Hand-over after the visit to a supplier of welding equipment. He sells to machine builders, who fit the arm into their own stations, and wants a floor-mounted six-axis robot arm for laser welding, with a mount for the head. He expects 800 a year. Price matters: he sells in the middle of the market.

What the stations ask:
- Payload 10 kg, with its centre of gravity up to 120 mm in front of the tool face and 80 mm off its axis. Reach 1500 mm from the base axis to the wrist centre.
- At least 290° of turn on the base; 130°/s on the three main axes and 220°/s on the wrist axes.
- Repeatability ±0.1 mm.
- At most 180 kg with head and mount. The base stays within 450 by 600 mm of floor, cable plug aside.
- Two shifts a day in welding dust: IP54 at the wrist, IP50 elsewhere.
- ISO 10218-1, with hard stops on the three main axes that arrest the arm at rated load and full speed.
- After a month without power it still knows its position.

What it must fit:
- Tapped floor plates, four M16 on 340 by 260 mm, laid either way round.
- Tools made for a 60 mm face: eight M5 on a 50 mm circle, 5 mm dowels.
- His hand-type welding head, 0.75 kg, with a 28 by 22 mm handle. Its 33 mm bundle of fibre and hoses stays outside the arm.
- A wire feeder of 5 kg behind the wrist, on four M8, 50 by 26 mm.
- His control cabinet: six servo stages at 220 V, and a cable with a size 24B heavy-duty plug.

The maker is a general machine builder with machining, sheet-metal, welding, painting and assembly shops. He buys from foundries, forges, moulders, extruders, gear cutters, board makers and drive suppliers.

---

**What loads each axis**

The worst static case is the arm stretched out level, with the payload 1.31 + 0.115 + 0.12 = 1.545 m from the shoulder. With link masses estimated at 29 kg for the upper arm, 13.5 for the elbow, 7 for the forearm and 2.8 for the wrist, plus the feeder, J2 must hold (29×0.33 + 13.5×0.66 + 5×0.8 + 7×1.15 + 2.8×1.32 + 10×1.545)×9.81 = about 490 N m. J3 sees (13.5×0.05 + 5×0.15 + 7×0.5 + 2.8×0.67 + 10×0.89)×9.81 = about 155 N m. With the wrist bent, the payload's lever about J5 is √(235² + 80²) = 248 mm. That makes 24 N m, or 26 with the wrist itself, and J4 sees the same. J6 holds 98×0.08 = 8 N m.

J1 carries no gravity torque, only inertia, about 75 kg m² at full stretch.

**Getting 1500 mm from three links**

The shoulder stands 190 mm out from the base axis and 490 mm up. The upper arm is 655 mm, and the forearm runs 635 mm on an axis 160 mm above the elbow. From elbow to wrist is √(635² + 160²) = 654.9 mm, so the two halves match and the reach is 190 + 655 + 654.9 = 1499.9 mm. Dead straight would need J3 at 75.9°. Its range ends at 75°, which costs less than 0.1 mm.

The upper arm stands on one side. A forked arm would need a second 72 mm cheek beyond the J2 motor. From reducer face to motor end is already 257 mm, so the fork would be about 400 mm wide.

**A cable way through the first joint**

A motor on the J1 axis would be simplest, but the leads would then loop round the outside through 330°. I use a hollow cycloidal reducer and set the motor 102 mm behind the axis, with a 31-tooth pinion on a 105-tooth centre gear. The total ratio is 32.54×105/31 = 110. A steel tube with a 48 mm bore keeps the leads out of the grease.

The mesh has 0.10 mm of backlash. At the wrist centre, at full reach, that is 0.10/78.75/32.54×1500 = 0.06 mm, or ±0.03 mm.

**Drives against their loads**

J2 and J3 have cycloidal reducers of 121:1 with the motor on the axis. J4 to J6 have strain-wave reducers. Rated torques against static need are 600 against 490 N m at J2, 230 against 155 at J3, 51 against 26 at J4, 31 against 26 at J5 and 18 against 8 at J6. J1's 490 N m gives 490/75 = 6.5 rad/s², so full speed takes about 0.44 s, the motor's rotor aside.

At J1, J2, J4 and J5 the reducer is the limit; at J3 and J6 the motor, less the losses in the gearing, sets the rated torque. At J2, for example, the motor could give 7.16×121 = 866 N m, so the settings I hand over for his cabinet cap that motor's mean torque at 600/121 = 5.0 N m and its peak at 1500/121 = 12.4 N m. J1, J4 and J5 are capped in the same way, J3 at its peak only.

J1 and J2 turn their motors at about 3000 rpm at full speed (163/6×110). The other four need about 4500 rpm. The motors are rated at 2000 (1500 W / 7.16 N m) and 3000 rpm, so their supplier must confirm all six speeds and the torque left there.

**A wrist that stays narrow**

With its motor on the axis, J5 would reach 32 + 34 + 100 = 166 mm to one side. Instead the 200 W motor lies across the forearm, 130 mm back, and drives by belt. The covers then end 86 mm from the middle. A ball bearing and a hollow trunnion carry the other side, and the J6 leads pass through the trunnion.

J4's motor sits below its axis in the elbow, also on a belt, so that the forearm's leads can run through the hollow reducer.

**Iron up to the elbow, aluminium from there on**

Base, turret and upper arm are cast iron. Iron is about 1.5 times as stiff as aluminium for the same walls, and the mass limit allows it. Elbow housing, forearm and wrist body are aluminium A356, because their weight loads J2 and J3.

All six are sand castings with cores. At 800 a year patterns pay, and a welded turret would need many plates to form two motor rooms and a grease-tight gear room. Most walls are 5 to 7 mm, with 1.5° of draft on most bosses and 3 mm of stock on machined faces. Strength doesn't set the walls: the forearm's neck, 68 mm square with a 5 mm wall, sees (10×0.57 + 2.8×0.37 + 5×0.25)×9.81 = about 78 N m, and 78 N m / 24,700 mm³ is 3 MPa. Even J3's whole peak of 612 N m would give only 25, and sand-cast A356 bears about 55 in fatigue.

The pilots for reducer and motor at J2 and J3 are bored from the same side, which keeps them in line.

**Covers, sheet and small pieces**

The motor covers are moulded in flame-retardant ABS, 2.5 mm thick. Each screw clamps through a foot 1.3 mm high, so the 2 mm foam gasket is always squeezed alike. Connector box, brackets and flat covers are laser-cut sheet. Stops, head mount and tie bridges are milled from bar. Motors with brakes and encoders, reducers, bearings, belts, seals, connector and conduit are bought.

**Hard stops**

Steel blocks with 8 mm polyurethane buffers meet their stops 2° past each end of J1 to J3. Machined shoulders take the thrust. I size them for the drives' peak torque: at J2 that is 1500 N m / 0.118 m = 12.7 kN. At the front stop the arm's weight adds 490 N m, which makes 16.9 kN. The pressure on the shoulders and the tipping pull on the screws must still be worked out.

**Floor, tool and head**

Eight holes in the foot serve the floor pattern either way round. J2's peak torque alone loads each of the two bolts on one side with 1500/0.26/2 = 2.9 kN.

The tool flange has the requested circle. An aluminium angle bracket carries the head by its handle and leaves its bundle hanging free.

**Leads that twist and bend**

The leads lie loose for 560 mm through J1 and 510 mm through J4, and twist there. Past J2 and J3 they run in an outside conduit with free loops of 490 and 450 mm. Plug pairs under the rear and oval covers let the forearm come off without rewiring the arm.

Two lithium cells in the base feed the encoders through diodes, so one can be changed while the other holds the count.

**Assembly and service**

The J1 reducer goes into the turret, which is lowered on to the base; then come the tube and the J1 motor. The J2 drive and upper arm follow, then elbow and forearm as bench-built units. The J4 belt is hung first, and the motor's pulley is swung into it.

J1 to J3 have plugged grease ports; J4 to J6 are greased for life. Notches, or a pin at J5, mark each axis's zero.

**Check against the brief**

- Payload 10 kg at the stated offsets: met statically by the torque of every drive; the tightest is J5, 26 of 31 N m. Dynamic duty and the tilting load on the reducers' bearings are to be tested.
- Reach: met, 1500 mm to the nearest millimetre.
- Turn on the base: met, 330° of 290°.
- Speeds: 148°/s on the slowest main axis and 250°/s on the slowest wrist axis by gearing; to be tested under load.
- Repeatability: to be tested. No encoder sits on an output, so mesh and belt play go uncorrected.
- Mass: met. The specified mass is 152 kg; my link estimates add up to about 160 kg, also under 180.
- Floor space: met, 392 by 521 mm of 450 by 600.
- IP54 and IP50: to be tested.
- Two shifts a day: not shown. The life of reducers, belts and moving leads must be worked out from his welding cycle.
- Hard stops at rated load and full speed: missed. The blocks are sized for peak drive torque, not to absorb a full-speed crash. Controller limits and brakes must prevent one, so this part of ISO 10218-1 stays open; the rest is to be assessed. Before release, J1 to J3 need stops sized for the arm's energy at full speed (at J1 ½×75×2.84² = about 300 J, plus the motor's rotor) and tested at rated load. Their travel may cost range at J2, and at J1 down to 290°; at J3 it must lie past the 75°, or the reach is missed. The model doesn't have these stops yet; it still has those sized for peak drive torque.
- Position after a month without power: to be tested.
- Floor plate (340 by 260 mm), tool face (eight M5 on 50 mm), head (28.2 mm jaw on the 28 mm handle), feeder (four M8, 50 by 26 mm), 220 V and size of the 24B plug: met. The plug's contact layout must still be matched to his cable, and the motors' 1.1 to 7.5 A and encoder signals to his servo stages.
- Cost: not costed. Before release it needs quotes for 800 a year, and a target price from him.

One more weak spot remains. Neither belt has a jack screw, so their tension is set by hand in the slots. At peak torque the J4 motor gives 127/50×18/39 = 1.17 N m, and its belt pulls 1.17 N m / 14.3 mm = 82 N; the J5 belt pulls 0.70 N m / 17.5 mm = 40 N. Each strand needs half of that to stay taut, so the fitter sets 60 N a strand at J4 and 30 N at J5, with a belt tension meter, before he tightens the motor plate.

design.py (build123d, millimetres) builds the pieces and their assembly, and ends with product, the parts list, where each made piece names the folder of its shop programs. Its other words: bodies: what moves as one, the first standing still; joins: how the copies of a body hold; joints: a tree, each at 0 in the pose drawn; couples: gears, screws, belts and cables; cables: drawn only; order: each copy with the way it comes from, and how far; show: about six seconds of the product at work; stands: false if it is held, hung or bolted down; mounted: what a wall, door or bench holds; part_of: the larger machine; yearly: how many are made in a year; spec: the ratings, loads, sizes and flows of such a product; drives: what moves each axis; tools: tool points with their payload; unit: two parts of one bought reducer or screw; harnesses: wires and cables with their ends, holds and runs, cut to length; tolerances: datums, sizes and fits that matter, by piece. Part 1 of 4:

FILE: design.py
"""Six-axis laser welding arm: 10 kg payload, 1500 mm reach, with its bracket and welding head."""
import math
from functools import cache
from typing import NamedTuple

from build123d import *


# ---------------------------------------------------------------- axes
# Each link's frame has x forward, y toward the motor caps and z up.
SHOULDER_X, SHOULDER_Z = 190, 490
UPPER_ARM = 655
ELBOW_OFFSET = 160
FOREARM = 635
FLANGE_X = 115
POSE = {"J1": -75, "J2": 58.5, "J3": -41, "J4": 42, "J5": -96, "J6": -70}
RANGE = {"J1": (-165, 165), "J2": (-95, 70), "J3": (-85, 75), "J4": (-180, 180), "J5": (-115, 115), "J6": (-360, 360)}
SPEED = {"J1": 163, "J2": 148, "J3": 223, "J4": 250, "J5": 270, "J6": 337}

STOCK = 3  # on the machined faces of castings
DRAFT = 1.5
LEAD_IN = 0.5
FIT = 0.03  # comes off a spigot that slides into an H7 seat
PRESS = 0.02  # interference of a locating pin, and of one ring of each bearing, which stands against a shoulder; its other ring slides
DOWEL_POSITION = 0.02  # the zone in which each hole of a pair of round dowels lies
SEAM_Y, SEAM_GAP, REGISTER = -80, 2, 4  # where turret and elbow housing face the upper arm; how deep a carrier sits in it
COVER_WALL, SHEET, PLATE_T = 2.5, 2, 5
PITCH = {3: 0.5, 4: 0.7, 5: 0.8, 6: 1, 8: 1.25, 10: 1.5, 16: 2, 32: 1.5}
CLEAR = {3: 3.4, 4: 4.5, 5: 5.5, 6: 6.6, 8: 9, 10: 11, 16: 17.5}
CLINCH_HOLE = {3: 4.2, 4: 5.4}  # for self-clinching nuts and standoffs
CAP_HEAD = {3: (5.5, 2.5), 4: (7, 3), 5: (8.5, 4), 6: (10, 5), 8: (13, 6), 10: (16, 8)}  # ISO 4762: head, key
GASKET_T, GASKET_GAP = 2, 1.3
COVER_FOOT = {3: 5.6, 4: 6.6, 5: 8.4}  # each screw clamps its cover through a foot, which sets the foam gasket's squeeze
# The stop blocks of J1 to J3 sit between machined shoulders, which take the drive's peak torque; their screws only hold them in.
OVERRUN, BUFFER_T = 2, 8  # a buffer meets its stop flat, so many degrees past the end of the range
STOP_SCREWS, STOP_PLAY = 16, 0.1
ZERO_NOTCH, ZERO_PIN = (16, 8, 4), 4  # at an axis's zero a key gauge fits the notches on both sides of the joint, or at J5 a pin


# ---------------------------------------------------------------- drives
class Motor(NamedTuple):
    """An AC servo motor with brake and absolute encoder. Its flange face is z = 0 and its shaft points up."""
    name: str
    torque: float
    amps: float
    square: float
    flange_t: float
    pilot: tuple  # diameter, height
    bolts: tuple  # circle, count, thread
    shaft: tuple  # diameter, length, key width, thread in its end
    lengths: tuple  # stator, brake, encoder
    socket: tuple  # the part that carries the two sockets or leads, the middle of their face, the way out, their spacing
    grams: tuple  # stator, rotor, brake, encoder


class Reducer(NamedTuple):
    """Its output face is z = 0 and the motor lies above. Outlines are steps (diameter, from, to)."""
    name: str
    ratio: float
    output: list
    case: list
    bore: float
    output_bolts: tuple  # circle, count, thread
    case_bolts: tuple
    grams: tuple  # case, output, input


MOTOR_1500 = Motor("AC servo motor 130 flange 220 V 1.5 kW", 7.16, 7.5, 130, 12, (110, 6), (145, 4, 8),
                   (22, 55, 8, 8), (88, 37, 38), ("brake", (74, 0, -103), (0, 0, 1), 28), (4700, 1900, 1300, 400))
MOTOR_750 = Motor("AC servo motor 80 flange 220 V 750 W", 2.39, 4.2, 80, 8, (70, 3), (90, 4, 6),
                  (19, 35, 6, 6), (76, 32, 22), ("brake", (46, 0, -96), (0, 0, 1), 20), (1700, 650, 600, 150))
MOTOR_400 = Motor("AC servo motor 60 flange 220 V 400 W", 1.27, 2.6, 60, 7, (50, 3), (70, 4, 5), (14, 30, 5, 0),
                  (70, 28, 21), ("encoder", (0, 0, -127), (0, 0, -1), 18), (900, 320, 380, 100))
MOTOR_200 = Motor("AC servo motor 60 flange 220 V 200 W", 0.64, 1.5, 60, 7, (50, 3), (70, 4, 5),
                  (11, 30, 4, 0), (51, 28, 21), ("encoder", (32, 0, -94), (1, 0, 0), 14), (620, 200, 380, 100))
MOTOR_100 = Motor("AC servo motor 40 flange 220 V 100 W", 0.32, 1.1, 40, 5, (30, 2.5), (46, 2, 4),
                  (8, 25, 3, 3), (48, 28, 20), ("brake", (22, 0, -60), (1, 0, 0), 11), (310, 90, 190, 60))
MOTOR_RINGS = {motor.name: (motor.pilot[0], cord) for motor, cord in ((MOTOR_1500, 2), (MOTOR_750, 2), (MOTOR_100, 1.5))}  # O-rings

J1_GEAR = Reducer("hollow cycloidal reducer 50C 32.54:1 with centre gear", 32.54, [(176, 0, 12), (160, 12, 58)],
                  [(222, 14, 68)], 55.2, (125, 9, 10), (208, 8, 8), (6300, 8300, 1900))
J2_GEAR = Reducer("cycloidal reducer 60N 121:1 with input gear", 121, [(128, 0, 10), (112, 10, 70)],
                  [(150, 11, 24), (183, 24, 48), (150, 48, 58)], 38, (96, 8, 10), (168, 16, 8), (3600, 5000, 400))
J3_GEAR = Reducer("cycloidal reducer 25N 121:1 with input gear", 121, [(94, 0, 10), (84, 10, 22), (76, 22, 62)],
                  [(108, 11, 22), (133, 22, 44), (108, 44, 52)], 32, (68, 8, 8), (123, 16, 5), (1700, 2000, 230))
J4_GEAR = Reducer("strain wave reducer size 25 50:1 hollow shaft", 50, [(60, -3, 0), (110, 0, 14)],
                  [(85, 14.1, 42), (62, 42, 53)], 38.1, (96, 6, 5), (77, 12, 4), (950, 850, 300))
J5_GEAR = Reducer("strain wave reducer size 17 100:1 input shaft", 100, [(40, 0, 18)],
                  [(63, 4, 25), (79, 25, 33), (48, 33, 34)], 0, (27, 6, 5), (71, 10, 4), (430, 170, 80))
J6_GEAR = Reducer("strain wave reducer size 17 80:1", 80, [(40, 0, 18)],
                  [(63, 4, 25), (79, 25, 33), (54, 33, 37)], 10, (27, 6, 5), (71, 10, 4), (440, 160, 80))

J1_FACE_Z, J1_MOTOR_Z = 172, 312
MODULE, PINION_TEETH, WHEEL_TEETH = 1.5, 31, 105
BACKLASH = {PINION_TEETH: 0.075, WHEEL_TEETH: 0.025}  # what comes off the teeth of each gear
J1_MOTOR_X = -MODULE * (PINION_TEETH + WHEEL_TEETH) / 2
WHEEL_Z, WHEEL_W = 246, 14
PINION_L, PINION_W, PINION_HUB, PINION_RECESS = 59, 16, 36, (30, 11.5)
J1_BEARING, J1_BEARING_Z = (65, 85, 10), 262  # 6813
J1_SEAL, J1_SEAL_Z = (55, 72, 8), 274
J1_TUBE = dict(d=55, bore=48, length=133, flange=84, flange_t=4, bolts=(72, 4, 4))
J2_MOTOR_Y, J3_MOTOR_Y = 8, -6
CARRIER_PIN, PIN_SHANK, PIN_LAND = (8, 20), 9.5, 1.6  # the register centres a carrier, and a diamond pin sets only its angle
BELT_PITCH, BELT_W, BELT_T, PITCH_LINE = 5, 9, 1.7, 0.57  # HTD 5M
PULLEY_W, PULLEY_RIM, PULLEY_HUB = 11, 2, 8
GROOVE_R, GROOVE_DEPTH, GROOVE_FLARE, GROOVE_TIP_R = 1.6, 2.2, 6, 0.48  # HTD 5M
J4_TEETH, J4_CENTRES, J4_BELT_X, J4_MOTOR_X, J4_WALL_X = (18, 39), 51, 54, 35, 75
J4_TUBE = dict(d=27, bore=23, length=96, flange=48, flange_t=3, bolts=(39, 3, 3))
J4_SHAFT_D, J4_POSTS = 38, (45, 135, 195, 345)
J4_SLACK, J4_TAKE_UP = 4.5, 1.5  # how far the motor plate slides each way
SHELF_Z, SHELF_HALF, SHELF_FOOT, SHELF_SCREWS = 32, 32, 20, [(-26, 13), (26, 13)]
SHELF_TIES = {"J3": (16, 40), "J4": (-17, 110), "forearm": (12, 88)}
J5_TEETH, J5_CENTRES, J5_BELT_Y, J5_MOTOR_Y, J5_FACE_Y = 22, 130, 74.5, 52, 32
J5_PLATE_SLOTS = [(x, z) for x in (-44, 39) for z in (-14, 14)]
J5_BEARING, J5_BEARING_Y = (55, 72, 9), -50  # 6811, and the shoulder in the fork's cheek that it stands against
TRUNNION = dict(pilot=40, pilot_h=2, bore=34, flange=59, flange_t=4, seat_y=-59.5, bolts=(47, 4, 4))
TRUNNION_PLAY = 0.3  # round its pilot in the wrist body: the bearing centres it before its screws are tightened
J6_FACE_X, J6_MOTOR_X, ADAPTER_SPIGOT = 105, 60, 62
TOOL_D, TOOL_CIRCLE, TOOL_T = 60, 50, 12
TOOL_BORE, TOOL_SEAL = (14, 5), (12, 2)  # the bore is blind: the flange and an O-ring under it close the grease room of J6

# ---------------------------------------------------------------- base
FOOT_HALF, FOOT_FLAT, FOOT_WAIST, FOOT_T = 196, (112, 146), 174, 20
ANCHOR_PATTERN = (340, 260)
ANCHOR_SHANK = FOOT_T + 2  # the M16x50 bolts go on for 28 into the site's floor plate, and are drawn down to floor level only
DRUM_R, DRUM_FOOT_R, DRUM_KINK_Z, DRUM_TOP = 138, 154, 140, 202
BASE_WALL, DECK_Z, BASE_MOUTH, BASE_PLATE_D, BASE_PLATE_Z = 7, 152, 256, 288, 11
DECK_T, WELL_R = 22, 132
PAD_HALF, PAD_Y, PAD_TOP, WINDOW = 96, 160, 172, (100, 60, 106)
BOX_HALF, BOX_Y, BOX_FLOOR = 102, 286, 22
BOX_FOAM, BOX_FRAME_W, BOX_SQUEEZE = 5, 14, 1.5  # foam frames and strips close the box's seams from inside
TRAY_SCREWS, EARTH_AT = [(-80, 172), (80, 172)], (-72, 70)
HOOD_SCREWS = [(BOX_Y - 12, z) for z in (45, 155)]
RATING_PLATE, RATING_T = (76, 62, 210, 102), 2  # length, height, middle
CONNECTOR_Z, CONNECTOR_CUT, CONNECTOR_HOLES = 128, (112, 35), (130, 32)  # heavy-duty size 24B
BOARD_SIZE, BOARD_HOLES, BOARD_AT, BOARD_LIFT = (150, 46), (140, 36), (0, 246), 8
CELL_D, CELL_L, CELL_AT, CELL_POSTS, CELL_LIFT, CELL_PAD = 14.5, 50.5, (-30, 194), 44, 18, 5
BRACKET_W, BRACKET_FOOT, BRACKET_LEG, BRACKET_HOLES = 30, 22, 34, (14, 16)  # cable brackets

# ---------------------------------------------------------------- turret
SKIRT_R, SKIRT_Z, SKIRT_TOP = 141, 204, 264
BARREL_R, BARREL_END_R, BARREL_END_Y = 106, 100, 94
LOBE_AT, LOBE_R = (-50, -112), 42  # cable way beside the J2 motor
TURRET_HALF, TURRET_TOP, TURRET_WALL, TURRET_FLOOR = 79, 519, 6, 262
OUTLET_ANGLE, OUTLET_Z = -14, 249
TURRET_GLAND, TURRET_POST_L, POST_STUD = (72, 388), 120, 6
PINION_ROOM_R, PINION_WALL = 28, 9
J1_STOP, J1_STOP_R, J1_STOP_SUNK, J1_BUFFER = (18, 16, 46), 120, 24, (16, 20)
WEDGE_SEAT = Plane((-70, 0, 414), x_dir=(1, 0, 1), z_dir=(-1, 0, 1))
# z, rear, front, half width, corner radius
TURRET_ROWS = [(250, -130, 130, 88, 72), (270, -146, 146, 89, 58), (292, -172, 155, 88, 42), (315, -186, 160, 86, 30), (345, -186, 170, 84, 28),
               (385, -186, 200, 81, 28), (425, -186, 215, TURRET_HALF, 28), (470, -186, 215, TURRET_HALF, 28), (535, -186, 215, TURRET_HALF, 28)]
HAUNCH_X, HAUNCH_TOP = -44, 364
SHOULDER_CAP_KINK, SHOULDER_CAP_H, SHOULDER_CAP_FACE_R = 50, 86, 75
SHOULDER_CAP_SCREWS = [(92, 0), (-8, -92), (-92, 14), (-3, 119)]
WEDGE_FLANGE, WEDGE_SCREWS = (-148, 146, 78.5), [(u, v) for u in (-115, 0, 115) for v in (-74, 74)]
# Facets: a point on each and its outward normal; each has its mirror image in y.
WEDGE_FACETS = [((0, 0, 522), (0.03, 0, 1)), ((-172, 0, 400), (-1, 0, 0)), ((-70, 70, 414), (-0.012, 1, 0.012)), ((-80, 69, 460), (0, 1, 0.45)),
                ((-172, 0, 460), (-1, 0, 0.8)), ((30, 0, 514), (0.6, 0, 0.8))]
WEDGE_PANEL, WEDGE_BAND = ((-80, 66, 460), (0, 1, 0.45)), 18  # the slanted flanks are sunk above a band along the seat
SHOULDER_STOP, SHOULDER_STOP_R, SHOULDER_STOP_ANGLE, SHOULDER_STOP_SUNK = (34, 20, 32), 118, -5, 6  # the block on the upper arm
SHOULDER_BUFFER, SHOULDER_REACH = (20, 24), SHOULDER_STOP[0] / 2 + BUFFER_T
FRONT_STOP_ANGLE, REAR_STOP_ANGLE = (90 + SHOULDER_STOP_ANGLE + end + past for end, past in zip(RANGE["J2"], (-OVERRUN, OVERRUN)))
TURRET_STOP, TURRET_STOP_SEAT = (34, 20, 27), 100
J2_DRAIN = (43, -10)  # from the middle of that stop's seat

# ---------------------------------------------------------------- upper arm
ARM_T, ARM_PARTING, ARM_WALL = 72, 10, 5.5
ARM_HUB_R, ARM_TIP_R, ARM_WAIST = 105, 77, 61
ARM_EDGES = {"front edge": -1, "rear edge": 1}  # each has a stop of J3
ELBOW_STOP, ELBOW_STOP_OVERHANG, ELBOW_STOP_SCREWS_Z, ELBOW_BUFFER = (54, 20, 14), 20, 17, (18, 14)
ELBOW_STOP_X, ELBOW_STOP_Z = UPPER_ARM - BUFFER_T - ELBOW_STOP[1] / 2, ELBOW_STOP[0] / 2 - ELBOW_STOP_OVERHANG
HUB_WALL, HUB_POCKETS, HUB_COVERS = 20, (180, 124), (202, 146)
ARM_WINDOW, ARM_COVER, ARM_WINDOW_X, CLAMP_X = (250, 50), (286, 86), 340, (165, 515)
CONDUIT_D, CLAMP_BORE, CLAMP_SIZE, CLAMP_SCREWS = 26, 25.4, (30, 50, 36), 33  # DIN 3015 group 3

# ---------------------------------------------------------------- elbow housing
ELBOW_DRUM_R, ELBOW_BARREL_R, ELBOW_END_Y, ELBOW_WALL = 76, 73, 82, 6
ELBOW_CAP_H, ELBOW_CAP_FACE_R, ELBOW_CAP_BOLTS = 50, 64, (133, 4, 4)
COLLAR_X, COLLAR_R = 112, 57
ELBOW_HALF, ELBOW_GLAND = 66, (-35, 168)
LUG_R, LUG_FLANKS = 93, (-RANGE["J3"][0] + OVERRUN, 180 - RANGE["J3"][1] - OVERRUN)  # the lug that meets the elbow stops
J3_DRAIN_Y, J3_NOTCH_ANGLE = -27, 135
REAR_SEAT = Plane((-114, 0, 172), x_dir=(1, 0, 1), z_dir=(-1, 0, 1))
REAR_OPENING = [(-76, 51), (60, 51), (88, 36)]  # corners of one side; its sill lies below the lowest screws of the J4 reducer
REAR_GASKET = [(-82, 63), (68, 63), (97, 42)]
ACCESSORY_SEAT, ACCESSORY_HOLES = Plane((45, 0, 246), x_dir=(1, 0, -0.2), z_dir=(0.2, 0, 1)), (50, 26)  # four M8, for a wire feeder
ACCESSORY_RIB_T, ACCESSORY_THREAD = 20, 12  # the threads end blind in ribs under the roof
REAR_SCREWS = [(u, v) for u in (-48, 45) for v in (-57, 57)]
ELBOW_FACETS = [((0, ELBOW_HALF, 160), (0, 1, 0)), ((75, ELBOW_HALF, 160), (0.45, 1, 0)), ((78, ELBOW_HALF, 190), (0.2, 1, 0.85)),
                ((112, 0, 231), (0.2, 0.05, 1)), ((-14, 0, 256), (-0.35, 0.05, 1)), ((-180, 0, 126), (-1, 0.05, -0.42)), ((0, 0, 67), (0, 0.05, -1)),
                ((0, ELBOW_HALF, 116), (0, 1, -0.28)), ((70, ELBOW_HALF, 152), (0.1, 1, -0.27)),
                ((93, 0, 104), (0.8, 0.45, -0.5)), ((104, 0, 160), (1, 0.3, 0)),
                ((104, 0, 222), (0.7, 0.05, 1))]
REAR_COVER_FACETS = [((-114, 63, 172), (-0.14, 1, 0.14)), ((-60, 0, 237), (-0.22, 0, 1)),
                     ((-136, 0, 208), (-1, 0, 1)), ((-173, 0, 128), (-1, 0, -0.06)),
                     ((-76, 62, 220), (0.1, 1, 0.85))]

# ---------------------------------------------------------------- forearm and wrist
FOREARM_START, BELL_R, BELL_T, SCALLOP_D = 127, 55, 12, 36
FORK_HALF, FORK_R, FORK_GAP, FORK_FLOOR, FOREARM_WALL = 68, 52, 94, 556, 5
# x, half height, half width, corner radius
FOREARM_ROWS = [(135, 38, 38, 27), (200, 37, 37, 20), (300, 34, 34, 15), (340, 34, 35, 14), (375, 35, 46, 12), (410, 38, 68, 8),
                (445, 42, 73, 5), (500, 48, 73, 4), (570, FORK_R, 73, 4), (700, FORK_R, 73, 4)]
NECK_RIB_ROWS = [(150, 15, 42), (270, 14, 39.5), (385, 13, 39)]  # along each side of the neck: x, half height, half width
OVAL_R, OVAL_TAIL_X, OVAL_TAIL_R, OVAL_H = 51, 450, 40, 17
OVAL_SCREWS = [(x, hand * z) for x, z in ((40, 23), (-20, 46), (-118, 41.5), (-196, 33.3)) for hand in (1, -1)]
TIE_BAR_X, TIE_BAR_Y, TIE_BAR_HOLES, TIE_Z = 436, -37, 46, -7
TIE_BRIDGE, TIE_EYES_X, TIE_BRIDGE_X, TIE_BRIDGE_Y = (18, 56, 8), 6, 539, TRUNNION["seat_y"] - TRUNNION["flange_t"]
J5_PIN_X, J5_PIN_PLUG = 46, (5, 6)  # a set screw closes the zero pin's hole in the cheek once the axis is mastered
WRIST_HUB_R, WRIST_HALF, WRIST_NOSE_R, WRIST_NOSE_X, WRIST_TAIL_X = 43, 45, 41, 66, -45

# ---------------------------------------------------------------- tool, along the J6 axis
TOOL_W, FOOT_PLATE_T, FOOT_PLATE_Z = 80, 20, (-16, 56)
LONG_PLATE_L, LONG_PLATE_T, SPARE_HOLES = 210, 10, (40, 110)
HEAD_X, HANDLE = 352, (28, 22)


# ================================================================ shapes that many pieces use
def turned(profile, plane=Plane.XY):
    """A solid of revolution about the plane's normal, from corners (r, z) or (r, z, fillet radius)."""
    with BuildPart() as body:
        with BuildSketch(Plane.XZ) as half:
            Polygon(*[corner[:2] for corner in profile], align=None)
            for r, z, radius in (corner for corner in profile if len(corner) == 3):
                fillet(half.vertices().sort_by_distance((r, z))[0], radius)
        revolve(axis=Axis.Z)
    return plane * body.part


def along_y(x=0, y=0, z=0):
    return Plane((x, y, z), x_dir=(1, 0, 0), z_dir=(0, 1, 0))


def along_x(x=0, y=0, z=0):
    return Plane((x, y, z), x_dir=(0, 1, 0), z_dir=(1, 0, 0))


def polar(r, angle, about=(0, 0)):
    return (about[0] + r * math.cos(math.radians(angle)), about[1] + r * math.sin(math.radians(angle)))


def beside(r, angle, across):
    """The point at r along a ray, and so far to the left of it."""
    return polar(across, angle + 90, polar(r, angle))


def lean(height, angle=DRAFT):
    return height * math.tan(math.radians(angle))


def faceted(facets, radius, inset=0):
    """A body of flat facets with rounded edges, symmetric in y; inset gives the room inside a wall."""
    with BuildPart() as body:
        Box(1400, 1400, 1400)
        for (x, y, z), (nx, ny, nz) in facets:
            for hand in (1, -1) if ny else (1,):
                split(bisect_by=Plane((x, hand * y, z), z_dir=(nx, hand * ny, nz)).offset(-radius), keep=Keep.BOTTOM)
        offset(amount=radius - inset, kind=Kind.ARC)
    return body.part


def even(rows, count):
    """Rows at even steps, on curves that pass through the given ones and never overshoot them."""
    rates = [[(v - u) / (b[0] - a[0]) for u, v in zip(a, b)] for a, b in zip(rows, rows[1:])]
    slopes = [rates[0], *([2 * p * q / (p + q) if p * q > 0 else 0 for p, q in zip(a, b)] for a, b in zip(rates, rates[1:])), rates[-1]]
    for i in range(count):
        s = rows[0][0] + (rows[-1][0] - rows[0][0]) * i / (count - 1)
        k = max(n for n in range(len(rows) - 1) if rows[n][0] <= s)
        h = rows[k + 1][0] - rows[k][0]
        t = (s - rows[k][0]) / h
        yield [(1 + 2 * t) * (1 - t) ** 2 * a + t * (1 - t) ** 2 * h * p + t * t * (3 - 2 * t) * b + t * t * (t - 1) * h * q
               for a, b, p, q in zip(rows[k], rows[k + 1], slopes[k], slopes[k + 1])]


def drafted_section(plane, u0, u1, half, radius):
    """A rounded rectangle whose ends lean in from the parting line, which is the plane's x axis."""
    draft = lean(half, 2)
    with BuildSketch(plane) as section:
        Polygon((u1, 0), (u1 - draft, half), (u0 + draft, half), (u0, 0), (u0 + draft, -half), (u1 - draft, -half), align=None)
        fillet([v for v in section.vertices() if abs(v.Y) > 1], radius)
    return section.sketch


def drop(r, lobe_at, lobe_r, plane=Plane.XY):
    """Two circles and their common tangents."""
    way = math.degrees(math.atan2(lobe_at[1], lobe_at[0]))
    spread = math.degrees(math.acos((r - lobe_r) / math.hypot(*lobe_at)))
    a, b, c, d = polar(r, way + spread), polar(r, way - spread), polar(lobe_r, way - spread, lobe_at), polar(lobe_r, way + spread, lobe_at)
    with BuildSketch(plane) as outline:
        with BuildLine():
            ThreePointArc(a, polar(r, way + 180), b)
            Line(b, c)
            ThreePointArc(c, polar(lobe_r, way, lobe_at), d)
            Line(d, a)
        make_face()
    return outline.sketch


def blend(body, radius):
    """Adds a body to the part that is being built, with a fillet where the two meet."""
    add(body)
    fillet(edges(Select.NEW), radius)


def pad(plane, length, width, radius, height, both=False, draft=DRAFT):
    """A drafted boss with rounded corners, standing on the plane."""
    with BuildPart() as boss:
        with BuildSketch():
            RectangleRounded(length, width, radius)
        if draft:
            back = lean(height, draft)
            with BuildSketch(Plane.XY.offset(height)):
                RectangleRounded(length - 2 * back, width - 2 * back, radius - back)
            loft(ruled=True)
        else:
            extrude(amount=height)
        if both:
            mirror(about=Plane.XY)
    return plane * boss.part


# ================================================================ machined features
# Each stands in the coordinates of the side that it is cut from: z points to the tool.
class Flat(NamedTuple):
    """All that stands above z within the box (x0, y0, x1, y1) is faced off."""
    z: float
    box: tuple


class Seat(NamedTuple):
    """A round recess with its floor at z. One that has a mouth is a fit, with a lead-in there."""
    d: float
    z: float
    at: tuple = (0, 0)
    mouth: float = None


class Pocket(NamedTuple):
    length: float
    width: float
    radius: float
    z: float
    at: tuple = (0, 0)
    angle: float = 0


class Holes(NamedTuple):
    """Holes from z down. kind: drill, flat (a counterbore or spot face), ream or tap (d is then the thread)."""
    kind: str
    d: float
    points: list
    z: float
    depth: float


class BackFace(NamedTuple):
    """Round recesses under z, which give screw heads a seat on the far side of a wall."""
    d: float
    points: list
    z: float
    depth: float


class Side(NamedTuple):
    plane: Plane
    cuts: dict


def ring(bolts, start=0, about=(0, 0)):
    circle, count = bolts[:2]
    return [polar(circle / 2, start + 360 * k / count, about) for k in range(count)]


def grid(length, width, about=(0, 0)):
    return [(about[0] + x, about[1] + y) for x in sorted({-length / 2, length / 2}) for y in sorted({-width / 2, width / 2})]


def square(half, about=(0, 0)):
    return (about[0] - half, about[1] - half, about[0] + half, about[1] + half)


def seal_seat(bore, z, at=(0, 0), cord=2):
    """The recess round a spigot in which its flange squeezes an O-ring by a quarter."""
    return Seat(bore + 2.7 * cord, z - 0.75 * cord, at)


def zero_notch(r, angle, z=0, about=(0, 0)):
    """A radial notch in the edge of the face at z."""
    length, width, depth = ZERO_NOTCH
    return Pocket(length, width, 2.5, z - depth, polar(r, angle, about), angle % 180)


def tap_drill(holes):
    """Diameter and depth of the hole under a thread."""
    pitch = PITCH[holes.d]
    return round(holes.d - pitch + 0.001, 1), holes.depth + 2 * pitch


def cutters(cut, reach=250):
    """What one feature takes away."""
    if isinstance(cut, Flat):
        x0, y0, x1, y1 = cut.box
        return [Solid.make_box(x1 - x0, y1 - y0, 15, Plane((x0, y0, cut.z)))]
    if isinstance(cut, Pocket):
        with BuildPart() as pocket:
            with BuildSketch(Plane((*cut.at, cut.z))):
                RectangleRounded(cut.length, cut.width, cut.radius, rotation=cut.angle)
            extrude(amount=reach)
        return [pocket.part]
    r, above = cut.d / 2, cut.z + reach
    if isinstance(cut, Seat):
        top = [(r, above)] if cut.mouth is None else [(r, cut.mouth - LEAD_IN), (r + LEAD_IN + 0.1, cut.mouth + 0.1),
                                                      (r, cut.mouth + 0.1), (r, above)]
        return [turned([(0, cut.z), (r, cut.z), *top, (0, above)], Plane((*cut.at, 0)))]
    floor, top = [(0, -cut.depth)], 0 if isinstance(cut, BackFace) else 8 if cut.kind == "flat" else 0.5
    if isinstance(cut, Holes) and cut.kind == "tap":
        core, depth = tap_drill(cut)
        floor = [(0, -depth), (core / 2, -depth), (core / 2, -cut.depth)]
    hole = turned([*floor, (r, -cut.depth), (r, top), (0, top)])
    return [Pos(x, y, cut.z) * hole for x, y in cut.points]


def machine(*sides):
    """Cuts the features of these sides out of the part that is being built."""
    for side in sides:
        add([side.plane * tool for cut in side.cuts.values() for tool in cutters(cut)], mode=Mode.SUBTRACT)


def threads(*sides):
    return [{"male": False, "d": cut.d, "pitch": PITCH[cut.d], "from": list(side.plane.from_local_coords((x, y, cut.z))),
             "to": list(side.plane.from_local_coords((x, y, cut.z - cut.depth)))}
            for side in sides for cut in side.cuts.values() if isinstance(cut, Holes) and cut.kind == "tap" for x, y in cut.points]


def facing(way, origin=(0, 0, 0)):
    """The plane of a side that looks that way; its x is the piece's x, or y on the two ends."""
    return Plane(origin, x_dir=(0, 1, 0) if way[0] else (1, 0, 0), z_dir=way)


UP, DOWN, NEAR, FAR, FRONT, REAR = (0, 0, 1), (0, 0, -1), (0, 1, 0), (0, -1, 0), (1, 0, 0), (-1, 0, 0)


# ================================================================ the castings' outsides, with their machining stock
SHOULDER = Plane((SHOULDER_X, 0, SHOULDER_Z), x_dir=(1, 0, 0), z_dir=(0, -1, 0))


def on_barrel(r, angle, across, y):
    """A plane on the shoulder's barrel that looks along the ray at that angle; its x runs along the J2 axis."""
    x, z = polar(1, angle)
    return Plane(SHOULDER.from_local_coords((*beside(r, angle, across), -y)), NEAR, (x, 0, z))


FRONT_SEAT = on_barrel(TURRET_STOP_SEAT, FRONT_STOP_ANGLE, -SHOULDER_REACH - TURRET_STOP[1] / 2, SEAM_Y + TURRET_STOP[0] / 2)


@cache
def base_skin():
    near, far = FOOT_FLAT
    flank = [beside(r, RANGE["J1"][1] + OVERRUN - 90, J1_STOP[0] / 2 + BUFFER_T) for r in (J1_STOP_R - 6, WELL_R + 10)]
    with BuildPart() as well:  # room for the J1 reducer, with the lug that the stop's buffers meet
        add(turned([(0, J1_FACE_Z + 6), (WELL_R, J1_FACE_Z + 6, 3), (WELL_R + 1, DRUM_TOP + 10), (0, DRUM_TOP + 10)]))
        with BuildSketch(Plane.XY.offset(J1_FACE_Z + 5)) as lug:
            Polygon(*flank, *((-x, y) for x, y in flank[::-1]), align=None)
            fillet(lug.vertices(), 2)
        extrude(amount=40, taper=1, mode=Mode.SUBTRACT)
    with BuildPart() as skin:
        with BuildSketch(Plane.XY.offset(-STOCK)) as foot:
            with BuildLine():
                for turn in range(0, 360, 90):
                    corners = [(FOOT_HALF, -near), (FOOT_WAIST, 0), (FOOT_HALF, near), (FOOT_HALF, far), (far, FOOT_HALF), (near, FOOT_HALF)]
                    corners = [Vector(corner).rotate(Axis.Z, turn) for corner in corners]
                    ThreePointArc(*corners[:3])
                    Polyline(*corners[2:])
            make_face()
            fillet(foot.vertices(), 10)
        extrude(amount=FOOT_T + STOCK, taper=2)
        top = DRUM_TOP + STOCK
        add(turned([(0, 5), (DRUM_FOOT_R + 12, 5), (DRUM_FOOT_R + 12, FOOT_T - 1),
                    (DRUM_FOOT_R, FOOT_T + 1, 8), (DRUM_R + 1.5, DRUM_KINK_Z, 40), (DRUM_R, top), (0, top)]))
        add(pad(Plane((0, PAD_Y - 46, 5)), 2 * PAD_HALF, 100, 8, PAD_TOP - 8, draft=1))
        for hand in (1, -1):  # seats of the connector box
            add(pad(Plane((hand * 70, 147, PAD_TOP - 10)), 20, 20, 9, 10 + STOCK))
            add(pad(Plane((hand * 80, 168, 5)), 22, 26, 5, BOX_FLOOR + STOCK - 5))
        add(well.part, mode=Mode.SUBTRACT)
    return skin.part


def turret_body(inset=0):
    with BuildPart() as body:  # the rear overhangs most, so its wall takes the widest inset
        loft([drafted_section(Plane.XY.offset(z), rear + inset * 2, front - inset * 1.3, half - inset, radius - inset)
              for z, rear, front, half, radius in even(TURRET_ROWS, 16)])
    return body.part


def roof(z):
    """All that lies above a ridge along x at that height."""
    with BuildPart() as above:
        with BuildSketch(Plane.YZ):
            Polygon((-200, z - lean(200)), (0, z), (200, z - lean(200)), (200, z + 300), (-200, z + 300), align=None)
        extrude(amount=400, both=True)
    return above.part


@cache
def turret_skin():
    end = BARREL_END_Y + STOCK
    with BuildPart() as haunch:
        add(turned([(0, 255), (SKIRT_R - 10, 255), (SKIRT_R - 18, HAUNCH_TOP - 12, 8), (70, HAUNCH_TOP), (0, HAUNCH_TOP)]))
        for hand in (1, -1):
            split(bisect_by=Plane((HAUNCH_X, hand * 85, 0), z_dir=(1, hand * 0.1, 0)), keep=Keep.BOTTOM)
            split(bisect_by=Plane((-70, hand * 85, 392), z_dir=(-1, hand * 0.9, 1)), keep=Keep.BOTTOM)
    with BuildPart() as skin:
        add(turret_body())
        add(roof(TURRET_TOP + 2), mode=Mode.SUBTRACT)
        blend(turned([(0, -end), (BARREL_END_R, -end), (BARREL_R + 1.5, 0), (BARREL_R - 0.5, 110), (0, 110)], SHOULDER), 12)
        add(turned([(0, STOCK - SEAM_Y), (BARREL_R + 13, STOCK - SEAM_Y), (BARREL_R + 20, 120), (0, 120)], SHOULDER), mode=Mode.SUBTRACT)
        blend(turned([(0, SKIRT_Z - 8), (SKIRT_R, SKIRT_Z - 8), (SKIRT_R, SKIRT_TOP, 5), (70, SKIRT_TOP + 4), (0, SKIRT_TOP + 4)]), 8)
        add(haunch.part)
        for hand in (1, -1):
            split(bisect_by=Plane(WEDGE_SEAT.offset(STOCK + 2).origin, z_dir=(-1, hand * 0.03, 1)), keep=Keep.BOTTOM)
            split(bisect_by=Plane((0, 0, SKIRT_Z - STOCK - 2.5), z_dir=(0, hand * 0.02, -1)), keep=Keep.BOTTOM)
        loft([drop(BARREL_END_R + 1, LOBE_AT, LOBE_R + 3, SHOULDER), drop(BARREL_END_R - 1, LOBE_AT, LOBE_R, SHOULDER.offset(-end))])
        add(pad(along_y(70, 60, 305), 10, 100, 4, 40))  # rib under the ledge
        add(pad(along_y(25, 60, HAUNCH_TOP - 3), 170, 14, 5, 32))  # ledge
        add(pad(Plane((14, 60, 420), x_dir=(1, 0, 1), z_dir=(0, 1, 0)), 160, 12, 4, 26))  # slanted bead
        for way, height, draft in ((-1, 82, DRAFT), (1, 6, 40)):  # seat of the front stop
            add(pad(Plane(on_barrel(87, FRONT_STOP_ANGLE, -42, 0).origin, FRONT_SEAT.z_dir, (0, way, 0)), 44, 38, 7, height, draft=draft))
        add(turned([(0, 60), (27, 60), (26, 87), (0, 87)], Plane.XZ.shift_origin((TURRET_GLAND[0], 0, TURRET_GLAND[1]))))
    return skin.part


def arm_outline(inset=0):
    """Two hubs and the hollow arcs that run from one to the other, in the upper arm's own frame: x along it, z along the axes."""
    big, small, waist = ARM_HUB_R - inset, ARM_TIP_R - inset, ARM_WAIST - inset
    low, high = 100, 5000
    for _ in range(50):
        sweep_r = (low + high) / 2
        reach = [math.sqrt((sweep_r + r) ** 2 - (sweep_r + waist) ** 2) for r in (big, small)]
        low, high = (sweep_r, high) if sum(reach) < UPPER_ARM else (low, sweep_r)
    centre, tip = Vector(reach[0], sweep_r + waist), Vector(UPPER_ARM, 0)
    a, b = centre.normalized() * big, tip + (centre - tip).normalized() * small
    with BuildSketch() as outline:
        with BuildLine():
            ThreePointArc(a, (-big, 0), (a.X, -a.Y))
            ThreePointArc((a.X, -a.Y), (centre.X, -waist), (b.X, -b.Y))
            ThreePointArc((b.X, -b.Y), (UPPER_ARM + small, 0), b)
            ThreePointArc(b, (centre.X, waist), a)
        make_face()
    return outline.sketch


@cache
def upper_arm_skin():
    """z = 0 is the face toward the reducers."""
    levels = [(-STOCK, 3), (0, 1), (ARM_PARTING, 0), (ARM_T - 5, 1.2), (ARM_T - 1, 3), (ARM_T + STOCK, 8)]
    with BuildPart() as skin:
        loft([Plane.XY.offset(z) * arm_outline(inset) for z, inset in levels], ruled=True)
        with BuildSketch(Plane.XZ) as scoop:  # the shank stands back from the hub faces
            Polygon((80, -10), (UPPER_ARM - 10, -10), (UPPER_ARM - 140, 8), (220, 8), align=None)
            fillet(scoop.vertices().group_by(Axis.Y)[-1], 400)
        extrude(amount=120, both=True, mode=Mode.SUBTRACT)
        loft([Plane.XY.offset(z) * arm_outline(inset) for z, inset in ((4, 15), (11, 6))])  # raised panel
        for z, half, short in ((6, 22, 0), (0.5, 14, 25)):  # spine
            with BuildSketch(Plane.XY.offset(z)):
                with BuildLine():
                    ends = (100 + short, 0), (UPPER_ARM - 50 - short, 0)
                    ThreePointArc(ends[0], (355, -half), ends[1])
                    ThreePointArc(ends[1], (355, half), ends[0])
                make_face()
        loft()
        for x, d, gear in zip((0, UPPER_ARM), HUB_POCKETS, (J2_GEAR, J3_GEAR)):  # pockets for the carrier screws
            floor, r = HUB_WALL + STOCK, gear.output_bolts[0] / 2 + 8
            add(turned([(0, -5), (r + 3, -5), (r + 1, 1.5), (0, 1.5)], Plane((x, 0, 0))), mode=Mode.SUBTRACT)
            add(turned([(0, floor), (r, floor), (r + 4, 12, 3), (d / 2 - 2, 12, 3), (d / 2, ARM_T + 5), (0, ARM_T + 5)], Plane((x, 0, 0))),
                mode=Mode.SUBTRACT)
        for way, height, draft in ((-1, ARM_PARTING + 2, 2), (1, 26, 2)):  # seats of the elbow stops
            for hand in ARM_EDGES.values():
                add(pad(Plane((ELBOW_STOP_X, hand * 74, ARM_PARTING), x_dir=(1, 0, 0), z_dir=(0, 0, way)), 46, 20, 4, height, draft=draft))
    return skin.part


def accessory_ribs():
    return [pad(Plane(ACCESSORY_SEAT.from_local_coords((hand * ACCESSORY_HOLES[0] / 2, 0, (STOCK - ACCESSORY_RIB_T) / 2)), ACCESSORY_SEAT.x_dir, NEAR),
                18, STOCK + ACCESSORY_RIB_T, 3, 21, both=True) for hand in (1, -1)]


@cache
def elbow_skin():
    front = COLLAR_X + STOCK
    with BuildPart() as skin:
        add(faceted(ELBOW_FACETS, 12))
        blend(turned([(0, 50), (COLLAR_R + 3, 50), (COLLAR_R, front + 5), (0, front + 5)], along_x(z=ELBOW_OFFSET)), 8)
        for hand in (1, -1):
            split(bisect_by=Plane((front + 1, 0, 0), z_dir=(1, hand * 0.025, 0)), keep=Keep.BOTTOM)
            split(bisect_by=Plane(REAR_SEAT.offset(STOCK + 1).origin, z_dir=(-1, hand * 0.035, 1)), keep=Keep.BOTTOM)
        blend(turned([(0, SEAM_Y - STOCK), (ELBOW_DRUM_R - 1.5, SEAM_Y - STOCK), (ELBOW_DRUM_R + 0.6, 0),
                      (ELBOW_DRUM_R + 0.4, 6, 6), (ELBOW_BARREL_R + 1.4, 11, 6),
                      (ELBOW_BARREL_R, ELBOW_END_Y + STOCK), (0, ELBOW_END_Y + STOCK)], along_y()), 5)
        add(turned([(0, 0), (46, 0), (44, 74, 12), (0, 74)], along_y(-12, 0, 44)))  # hump over the J3 plugs
        add(accessory_ribs())
        with BuildSketch(Plane.XZ.offset(-SEAM_Y - 1)) as lug:
            first, second = LUG_FLANKS
            Polygon(polar(66, first), polar(LUG_R, first), polar(LUG_R, second), polar(66, second), align=None)
            fillet(lug.vertices(), 2)
        extrude(amount=-36, taper=-1)
    return skin.part


def forearm_body(rows, count, inset=0):
    with BuildPart() as body:
        loft([drafted_section(along_x(x), inset - wide, wide - inset, high - inset, max(radius - inset, 4))
              for x, high, wide, radius in even(rows, count)])
    return body.part


@cache
def forearm_skin():
    with BuildPart() as skin:
        add(forearm_body(FOREARM_ROWS, 30))
        for x, high, wide in NECK_RIB_ROWS:
            with BuildSketch(along_x(x)) as ribs:
                side = [(wide - 8, -high - 5), (wide - 0.5, 3 - high), (wide, 0), (wide - 0.5, high - 3), (wide - 8, high + 5)]
                Polygon(*side, *((-y, -z) for y, z in side), align=None)
                fillet([v for v in ribs.vertices() if 1 < abs(v.Y) < high], 6)
        loft()
        with BuildSketch(along_y(FOREARM)):
            Rectangle(100, 140, align=(Align.MIN, Align.CENTER))
            Circle(FORK_R + 0.5, mode=Mode.SUBTRACT)
        extrude(amount=90, both=True, mode=Mode.SUBTRACT)
        add(pad(Plane((FORK_FLOOR + 100, 0, 0)), 200, FORK_GAP, 10, 60, both=True, draft=-DRAFT), mode=Mode.SUBTRACT)
        start = FOREARM_START - STOCK
        add(turned([(0, start - 3), (BELL_R, start - 3), (BELL_R, FOREARM_START + 14, 5), (42, 158, 30), (33, 195), (0, 195)], along_x()))
        for hand in (1, -1):
            split(bisect_by=Plane((start - 1, 0, 0), z_dir=(-1, 0, hand * 0.025)), keep=Keep.BOTTOM)
    return skin.part


@cache
def wrist_skin():
    side, nose = WRIST_HALF + 2, WRIST_NOSE_X + 2
    hump = [((0, 0, 28), (0, 0, 1)), ((0, 0, -28), (0, 0, -1)), ((0, 0, 0), (1, 0, 0)),
            *[facet for up in (0.04, -0.04) for facet in (((0, 29, 0), (0, 1, up)), ((WRIST_TAIL_X, 0, 0), (-1, 0, up)))]]
    with BuildPart() as skin:
        add(turned([(0, -side - 3), (WRIST_HUB_R - 4, -side - 3), (WRIST_HUB_R, 6 - side, 4),
                    (WRIST_HUB_R, -26, 3), (WRIST_HUB_R - 4, -20, 3), (WRIST_HUB_R - 4, 20, 3),
                    (WRIST_HUB_R, 26, 3), (WRIST_HUB_R, side - 6, 4), (WRIST_HUB_R - 4, side + 3), (0, side + 3)], along_y()))
        blend(turned([(0, 0), (36, 0), (37, 32, 20), (WRIST_NOSE_R, 47, 20), (WRIST_NOSE_R, nose + 3), (0, nose + 3)], along_x()), 2.5)
        add(faceted(hump, 10))
        for up in (0.025, -0.025):
            split(bisect_by=Plane((nose + 1, 0, 0), z_dir=(1, 0, up)), keep=Keep.BOTTOM)
            for hand in (1, -1):
                split(bisect_by=Plane((0, hand * (side + 1), 0), z_dir=(0, hand, up)), keep=Keep.BOTTOM)
    return skin.part


# ---------------------------------------------------------------- the covers' outsides; inset gives the room inside. Each stands on z = 0.
def wedge_shape(inset=0):
    with BuildPart() as shape:
        add(WEDGE_SEAT.to_local_coords(faceted(WEDGE_FACETS, 5, inset)))
        split(bisect_by=Plane.XY.offset(WEDGE_BAND - inset), keep=Keep.BOTTOM)
        add(WEDGE_SEAT.to_local_coords(faceted([*WEDGE_FACETS, WEDGE_PANEL], 5, inset)))
        split(bisect_by=Plane.XY)
    return shape.part


def rear_cover_shape(inset=0):
    with BuildPart() as shape:
        add(REAR_SEAT.to_local_coords(faceted(REAR_COVER_FACETS, 14, inset)))
        split(bisect_by=Plane.XY)
    return shape.part


def shoulder_cap_shape(inset=0):
    x, y = LOBE_AT[0], -LOBE_AT[1]
    rows = [(0, BARREL_END_R, (x, y), LOBE_R), (SHOULDER_CAP_KINK - inset / 3, BARREL_END_R - 3, (x, y - 2), LOBE_R - 3),
            (SHOULDER_CAP_H - inset, SHOULDER_CAP_FACE_R + inset / 2, (x - 2, y - 28), 24)]
    with BuildPart() as shape:
        loft([drop(r - inset, at, lobe - inset, Plane.XY.offset(z)) for z, r, at, lobe in rows], ruled=True)
    return shape.part


def elbow_cap_shape(inset=0):
    r, top = ELBOW_BARREL_R - inset, ELBOW_CAP_H - inset
    return turned([(0, 0), (r, 0), (r - 1, 22, 8), (ELBOW_CAP_FACE_R - inset * 0.7, top, 4 - inset), (0, top)])


def oval_outline(inset=0, z=0):
    """About the J5 axis."""
    nose, tail, back = OVAL_R - inset, OVAL_TAIL_R - inset, (OVAL_TAIL_X - FOREARM, 0)
    turn = 2 * math.degrees(math.atan((OVAL_R - OVAL_TAIL_R) / -back[0]))
    with BuildSketch(Plane.XY.offset(z)) as outline:
        with BuildLine():
            ThreePointArc((0, -nose), (nose, 0), (0, nose))
            TangentArc((0, nose), polar(tail, 90 + turn, back), tangent=(-1, 0))
            ThreePointArc(polar(tail, 90 + turn, back), polar(tail, 180, back), polar(tail, 270 - turn, back))
            TangentArc((0, -nose), polar(tail, 270 - turn, back), tangent=(-1, 0))
        make_face()
    return outline.sketch


def oval_shape(inset=0):
    with BuildPart() as shape:
        loft([oval_outline(inset + back, z) for z, back in ((0, 0), (7 - inset / 3, 0.4), (OVAL_H - inset, 9 - inset / 2))], ruled=True)
    return shape.part


# ================================================================ the six castings
def flange_of(gear):
    """The widest step of a reducer's case: diameter, from, to."""
    return max(gear.case)


def dowel_of(gear, about=(0, 0)):
    return [polar(gear.output_bolts[0] / 2, 180, about)]


def output_holes(gear, about=(0, 0)):
    count = gear.output_bolts[1]
    return ring(gear.output_bolts, 0 if count % 2 else 180 / count, about)


def case_holes(gear, about=(0, 0)):
    return ring(gear.case_bolts, 180 / gear.case_bolts[1], about)


# ---------------------------------------------------------------- base
ANCHORS = grid(*ANCHOR_PATTERN[::-1])
BASE_BRACKET_Z = WINDOW[2] - WINDOW[1] / 2 + 5
BASE_FIXTURE = ring((240, 4), 45)
BASE_SIDES = {
    "fixture holes": Side(facing(UP), {
        "through holes": Holes("drill", 6.8, BASE_FIXTURE, J1_FACE_Z + 6, DECK_T + 4),
        "fixture holes": Holes("tap", 8, BASE_FIXTURE, J1_FACE_Z + 6, 14)}),
    "underside": Side(facing(DOWN), {
        "foot": Flat(0, square(FOOT_HALF + 4)),
        "plate recess": Seat(BASE_PLATE_D + 2, -BASE_PLATE_Z),
        "deck": Seat(150, -DECK_Z),
        "tube seal seat": seal_seat(J1_TUBE["d"], -DECK_Z),
        "plate screws": Holes("tap", 4, ring((BASE_PLATE_D - 16, 6)), -BASE_PLATE_Z, 8),
        "tube screws": Holes("tap", 4, ring(J1_TUBE["bolts"], 45), -DECK_Z, 10),
        "tray screws": Holes("tap", 5, [(x, -y) for x, y in TRAY_SCREWS], 0, BOX_FLOOR + 5),
        "anchor holes": Holes("drill", CLEAR[16], grid(*ANCHOR_PATTERN) + ANCHORS, 0, FOOT_T + 1),
        "dowel holes": Holes("ream", 8, grid(0, sum(ANCHOR_PATTERN) / 2, (-sum(ANCHOR_PATTERN) / 4, 0)), 0, FOOT_T + 1)}),
    "top": Side(facing(UP), {
        "rim": Flat(DRUM_TOP, square(DRUM_R + 4)),
        "zero notch": zero_notch(DRUM_R, 90, DRUM_TOP),
        "well": Seat(226, J1_FACE_Z + REGISTER),
        "carrier register": Seat(J1_GEAR.output[0][0], J1_FACE_Z, mouth=J1_FACE_Z + REGISTER),
        "tube seat": Seat(J1_TUBE["d"], DECK_Z - 1, mouth=J1_FACE_Z),
        "carrier screws": Holes("drill", CLEAR[10], output_holes(J1_GEAR), J1_FACE_Z, J1_FACE_Z - DECK_Z + 1),
        "dowel": Holes("ream", 8, dowel_of(J1_GEAR), J1_FACE_Z, 10),
        "hood seats": Holes("flat", 24, grid(140, 0, (0, 147)), PAD_TOP + STOCK, STOCK),
        "hood screws": Holes("tap", 5, grid(140, 0, (0, 147)), PAD_TOP, 10),
        "anchor seats": Holes("flat", 32, ANCHORS, FOOT_T, 1)}),
    "rear": Side(facing(NEAR, (0, PAD_Y, 0)), {
        "pad": Pocket(224, 170, 11, 0, (0, -BOX_FLOOR - 85)),
        "cable window": Pocket(*WINDOW[:2], 12, -16, (0, -WINDOW[2])),
        "earth screw": Holes("tap", 5, [(EARTH_AT[0], -EARTH_AT[1])], 0, 14),
        "bracket screws": Holes("tap", 4, grid(BRACKET_HOLES[1], 0, (0, BRACKET_HOLES[0] - BASE_BRACKET_Z)), 0, 14)}),
}


@cache
def base_core():
    top, deck = DECK_Z - STOCK, J1_FACE_Z + REGISTER - DECK_T
    with BuildPart() as core:
        add(turned([(0, -30), (FOOT_WAIST - 11, -30), (FOOT_WAIST - 10, -STOCK),
                    (FOOT_WAIST - 11, 9, 4), (BASE_MOUTH / 2, 9), (BASE_MOUTH / 2, 24, 3),
                    (DRUM_FOOT_R - BASE_WALL, 24, 6), (DRUM_R - BASE_WALL, deck, 6), (90, deck, 6), (78, top, 4), (0, top)]))
        add(pad(along_y(0, 100, 94), 172, 112, 12, PAD_Y - 110))
    return core.part


def make_base():
    with BuildPart() as base:
        add(base_skin())
        add(base_core(), mode=Mode.SUBTRACT)
        machine(*BASE_SIDES.values())
    return base.part


# ---------------------------------------------------------------- turret
J1_TOP = J1_FACE_Z + flange_of(J1_GEAR)[2]
J1_DECK = J1_SEAL_Z + J1_SEAL[2] + 4
J1_MOTOR_AT = (J1_MOTOR_X, 0)
TURRET_BRACKET_AT, J1_PORTS = (0, 28), grid(0, 122, (-26, 0))
CARRIER_OUT = SEAM_GAP + REGISTER  # how far a carrier's face stands out of its housing

LOBE_ANGLE = math.degrees(math.atan2(LOBE_AT[1], LOBE_AT[0]))
J2_MOTOR_SCREWS = ring(MOTOR_1500.bolts, 45 - LOBE_ANGLE)


def reducer_pocket(gear, motor, motor_y, half):
    """The stepped bore of a housing that takes a cycloidal reducer from one side and its motor from the other."""
    flange, _, back = flange_of(gear)
    pilot, _, end = gear.case[-1]
    tail, _, length = gear.output[-1]
    size = gear.case_bolts[2]
    return {"rim": Flat(0, square(half)),
            "flange room": Seat(flange + 3, CARRIER_OUT - back),
            "case register": Seat(pilot, CARRIER_OUT - end - 1, mouth=CARRIER_OUT - back),
            "grease room": Seat(tail + 4, CARRIER_OUT - length - 3),
            "motor register": Seat(motor.pilot[0], SEAM_Y - motor_y - STOCK - 1, mouth=CARRIER_OUT - length - 3),
            "case screws": Holes("tap", size, case_holes(gear), CARRIER_OUT - back, 2 * size + 5)}


TURRET_SIDES = {
    "underside": Side(facing(DOWN), {
        "skirt": Flat(-SKIRT_Z, square(SKIRT_R + 4)),
        "case room": Seat(flange_of(J1_GEAR)[0] + 4, 10 - J1_TOP),
        "case register": Seat(flange_of(J1_GEAR)[0], -J1_TOP, mouth=10 - J1_TOP),
        "gear room": Seat(MODULE * (WHEEL_TEETH + 2) + 4.5, -J1_BEARING_Z),
        "bearing seat": Seat(J1_BEARING[1], -J1_BEARING_Z - J1_BEARING[2], mouth=-J1_BEARING_Z),
        "inner ring relief": Seat(77, 1 - J1_SEAL_Z),
        "seal seat": Seat(J1_SEAL[1], -J1_SEAL_Z - J1_SEAL[2], mouth=1 - J1_SEAL_Z),
        "tube way": Seat(J1_TUBE["d"] + 3, -J1_DECK - STOCK - 1),
        "case screws": Holes("tap", 8, case_holes(J1_GEAR), -J1_TOP, 14),
        "grease ports": Holes("tap", 8, J1_PORTS, -J1_BEARING_Z, 11),
        "stop pocket": Pocket(J1_STOP[1] + 10, J1_STOP[0] + STOP_PLAY, 4.5, -SKIRT_Z - J1_STOP_SUNK, (J1_STOP_R, 0)),
        "stop screw": Holes("tap", 6, [(J1_STOP_R, 0)], -SKIRT_Z - J1_STOP_SUNK, 14),
        "zero notch": zero_notch(SKIRT_R - 3, 180, -SKIRT_Z)}),
    "top": Side(facing(UP), {
        "motor seat": Seat(130, J1_MOTOR_Z, J1_MOTOR_AT),
        "motor screw pads": Holes("flat", 28, ring(MOTOR_1500.bolts, 45, J1_MOTOR_AT), J1_MOTOR_Z + STOCK, STOCK),
        "bracket seat": Holes("flat", 44, [(TURRET_BRACKET_AT[0], TURRET_BRACKET_AT[1] + 11)], J1_DECK + 2, 2),
        "motor seal seat": seal_seat(MOTOR_1500.pilot[0], J1_MOTOR_Z, J1_MOTOR_AT),
        "motor register": Seat(MOTOR_1500.pilot[0], J1_MOTOR_Z - 7, J1_MOTOR_AT, J1_MOTOR_Z - 1.5),
        "pinion room": Seat(2 * PINION_ROOM_R, WHEEL_Z - 2.5, J1_MOTOR_AT),
        "motor screws": Holes("tap", 8, ring(MOTOR_1500.bolts, 45, J1_MOTOR_AT), J1_MOTOR_Z, 18),
        "bracket screws": Holes("tap", 4, grid(BRACKET_HOLES[1], 0, (TURRET_BRACKET_AT[0], TURRET_BRACKET_AT[1] + BRACKET_HOLES[0])), J1_DECK, 7.5)}),
    "arm side": Side(SHOULDER.offset(-SEAM_Y), {
        **reducer_pocket(J2_GEAR, MOTOR_1500, J2_MOTOR_Y, BARREL_R + 8),
        "rim": Seat(2 * BARREL_R + 24, 0),
        "stop pad": Flat(0, (48, -86, 108, -32)),
        "rear stop seat": Pocket(34, 30, 5.5, -SHOULDER_BUFFER[1] - 2, beside(SHOULDER_STOP_R + 2, REAR_STOP_ANGLE, SHOULDER_REACH - 15), REAR_STOP_ANGLE),
        "zero notch": zero_notch(BARREL_R, -90),
        "gland seat": Seat(56, 4, (TURRET_GLAND[0] - SHOULDER_X, TURRET_GLAND[1] - SHOULDER_Z)),
        "gland": Holes("tap", 32, [(TURRET_GLAND[0] - SHOULDER_X, TURRET_GLAND[1] - SHOULDER_Z)], 4, 16)}),
    "cap side": Side(facing(NEAR, (SHOULDER_X, 0, SHOULDER_Z)), {
        "rim": Flat(BARREL_END_Y, (-104, -104, 104, 158)),
        "motor seat": Seat(166, J2_MOTOR_Y),
        "motor seal seat": seal_seat(MOTOR_1500.pilot[0], J2_MOTOR_Y),
        "motor screws": Holes("tap", 8, J2_MOTOR_SCREWS, J2_MOTOR_Y, 16),
        "cap screws": Holes("tap", 5, SHOULDER_CAP_SCREWS, BARREL_END_Y, 11)}),
    "wedge seat": Side(WEDGE_SEAT, {
        "rim": Flat(0, (-175, -95, 155, 95)),
        "cover screws": Holes("tap", 4, WEDGE_SCREWS, 0, 9)}),
    "front": Side(FRONT_SEAT, {
        "stop seat": Pocket(TURRET_STOP[0] + 14, TURRET_STOP[1] + STOP_PLAY, 5.5, 0),
        "stop screws": Holes("tap", 8, grid(STOP_SCREWS, 0), 0, 18),
        "drain seat": Holes("flat", 16, [J2_DRAIN], 9, 3),
        "drain passage": Holes("drill", 6.8, [J2_DRAIN], 6, 75),
        "drain": Holes("tap", 8, [J2_DRAIN], 6, 11)}),
    "grease outlet": Side(Plane((*polar(SKIRT_R, OUTLET_ANGLE), OUTLET_Z), UP, (*polar(1, OUTLET_ANGLE), 0)), {
        "port": Holes("tap", 8, [(0, 0)], 0, 10),
        "passage": Holes("drill", 6, [(0, 0)], 0, 62)}),
}


def pinion_wall():
    """It closes J1's grease room round the pinion, from the reducer's case up to the motor's shelf."""
    r = PINION_ROOM_R + PINION_WALL
    return turned([(0, J1_TOP - 4), (r, J1_TOP - 4), (r, J1_MOTOR_Z - 5), (0, J1_MOTOR_Z - 5)], Plane((J1_MOTOR_X, 0, 0)))


@cache
def turret_core():
    end = BARREL_END_Y
    with BuildPart() as core:
        add(turret_body(TURRET_WALL))
        split(bisect_by=Plane.XY.offset(TURRET_FLOOR))
        split(bisect_by=Plane.XY.offset(TURRET_TOP - 8), keep=Keep.BOTTOM)
        split(bisect_by=WEDGE_SEAT.offset(-14), keep=Keep.BOTTOM)
        add(turned([(0, -100), (BARREL_R, -100), (BARREL_R, 100), (0, 100)], SHOULDER), mode=Mode.SUBTRACT)  # wall of the J2 motor's room
        add(pad(Plane(WEDGE_SEAT.from_local_coords((5, 0, -20)), WEDGE_SEAT.x_dir, WEDGE_SEAT.z_dir), 260, 138, 12, 48, draft=0))
        add(pad(Plane((J1_MOTOR_X - 16, 0, J1_MOTOR_Z - 15)), 164, 190, 10, 13), mode=Mode.SUBTRACT)  # the motor's shelf
        add(pinion_wall(), mode=Mode.SUBTRACT)
        add(pad(along_y(SHOULDER_X - SHOULDER_STOP_R, SEAM_Y, TURRET_TOP - 8), 48, 36, 10, 36), mode=Mode.SUBTRACT)  # under the rear stop seat
        add(turned([(0, 250), (92, 250), (90, 270, 5), (59, 270, 4), (57, J1_DECK + 2, 3), (0, J1_DECK + 2)]), mode=Mode.SUBTRACT)  # roof of the gear room
        add(pad(Plane((J1_MOTOR_X, 0, J1_MOTOR_Z - 2)), 136, 136, 14, 30, draft=0))
        for at, r in ((J1_MOTOR_AT, 64), *((at, 12) for at in ring(MOTOR_1500.bolts, 45, J1_MOTOR_AT))):
            add(turned([(0, -6), (r, -6), (r, 2), (0, 2)], Plane((*at, J1_MOTOR_Z))), mode=Mode.SUBTRACT)
        cored = PINION_ROOM_R - STOCK
        add(turned([(0, WHEEL_Z + 1), (cored, WHEEL_Z + 1), (cored, J1_MOTOR_Z + 5), (0, J1_MOTOR_Z + 5)], Plane((*J1_MOTOR_AT, 0))))
        add(turned([(0, J2_MOTOR_Y + STOCK), (80, J2_MOTOR_Y + STOCK), (83, -10, 4), (BARREL_R - TURRET_WALL, -10, 4),
                    (BARREL_END_R - 5, end - 22, 4), (85, end - 15), (85, end + 35),
                    (0, end + 35)], along_y(SHOULDER_X, 0, SHOULDER_Z)))
        for x, y in J2_MOTOR_SCREWS:  # room for the drill's holder
            add(turned([(0, end - 25), (17, end - 25), (17, end + 35), (0, end + 35)], along_y(SHOULDER_X + x, 0, SHOULDER_Z - y)))
        extrude(drop(70, LOBE_AT, LOBE_R - 10, SHOULDER.offset(-20)), amount=end + 15, dir=NEAR)
        add(turned([(0, -20), (51, -20), (51, 31), (71, 31), (71, 42), (89, 42), (89, 115), (0, 115)], SHOULDER))
    return core.part
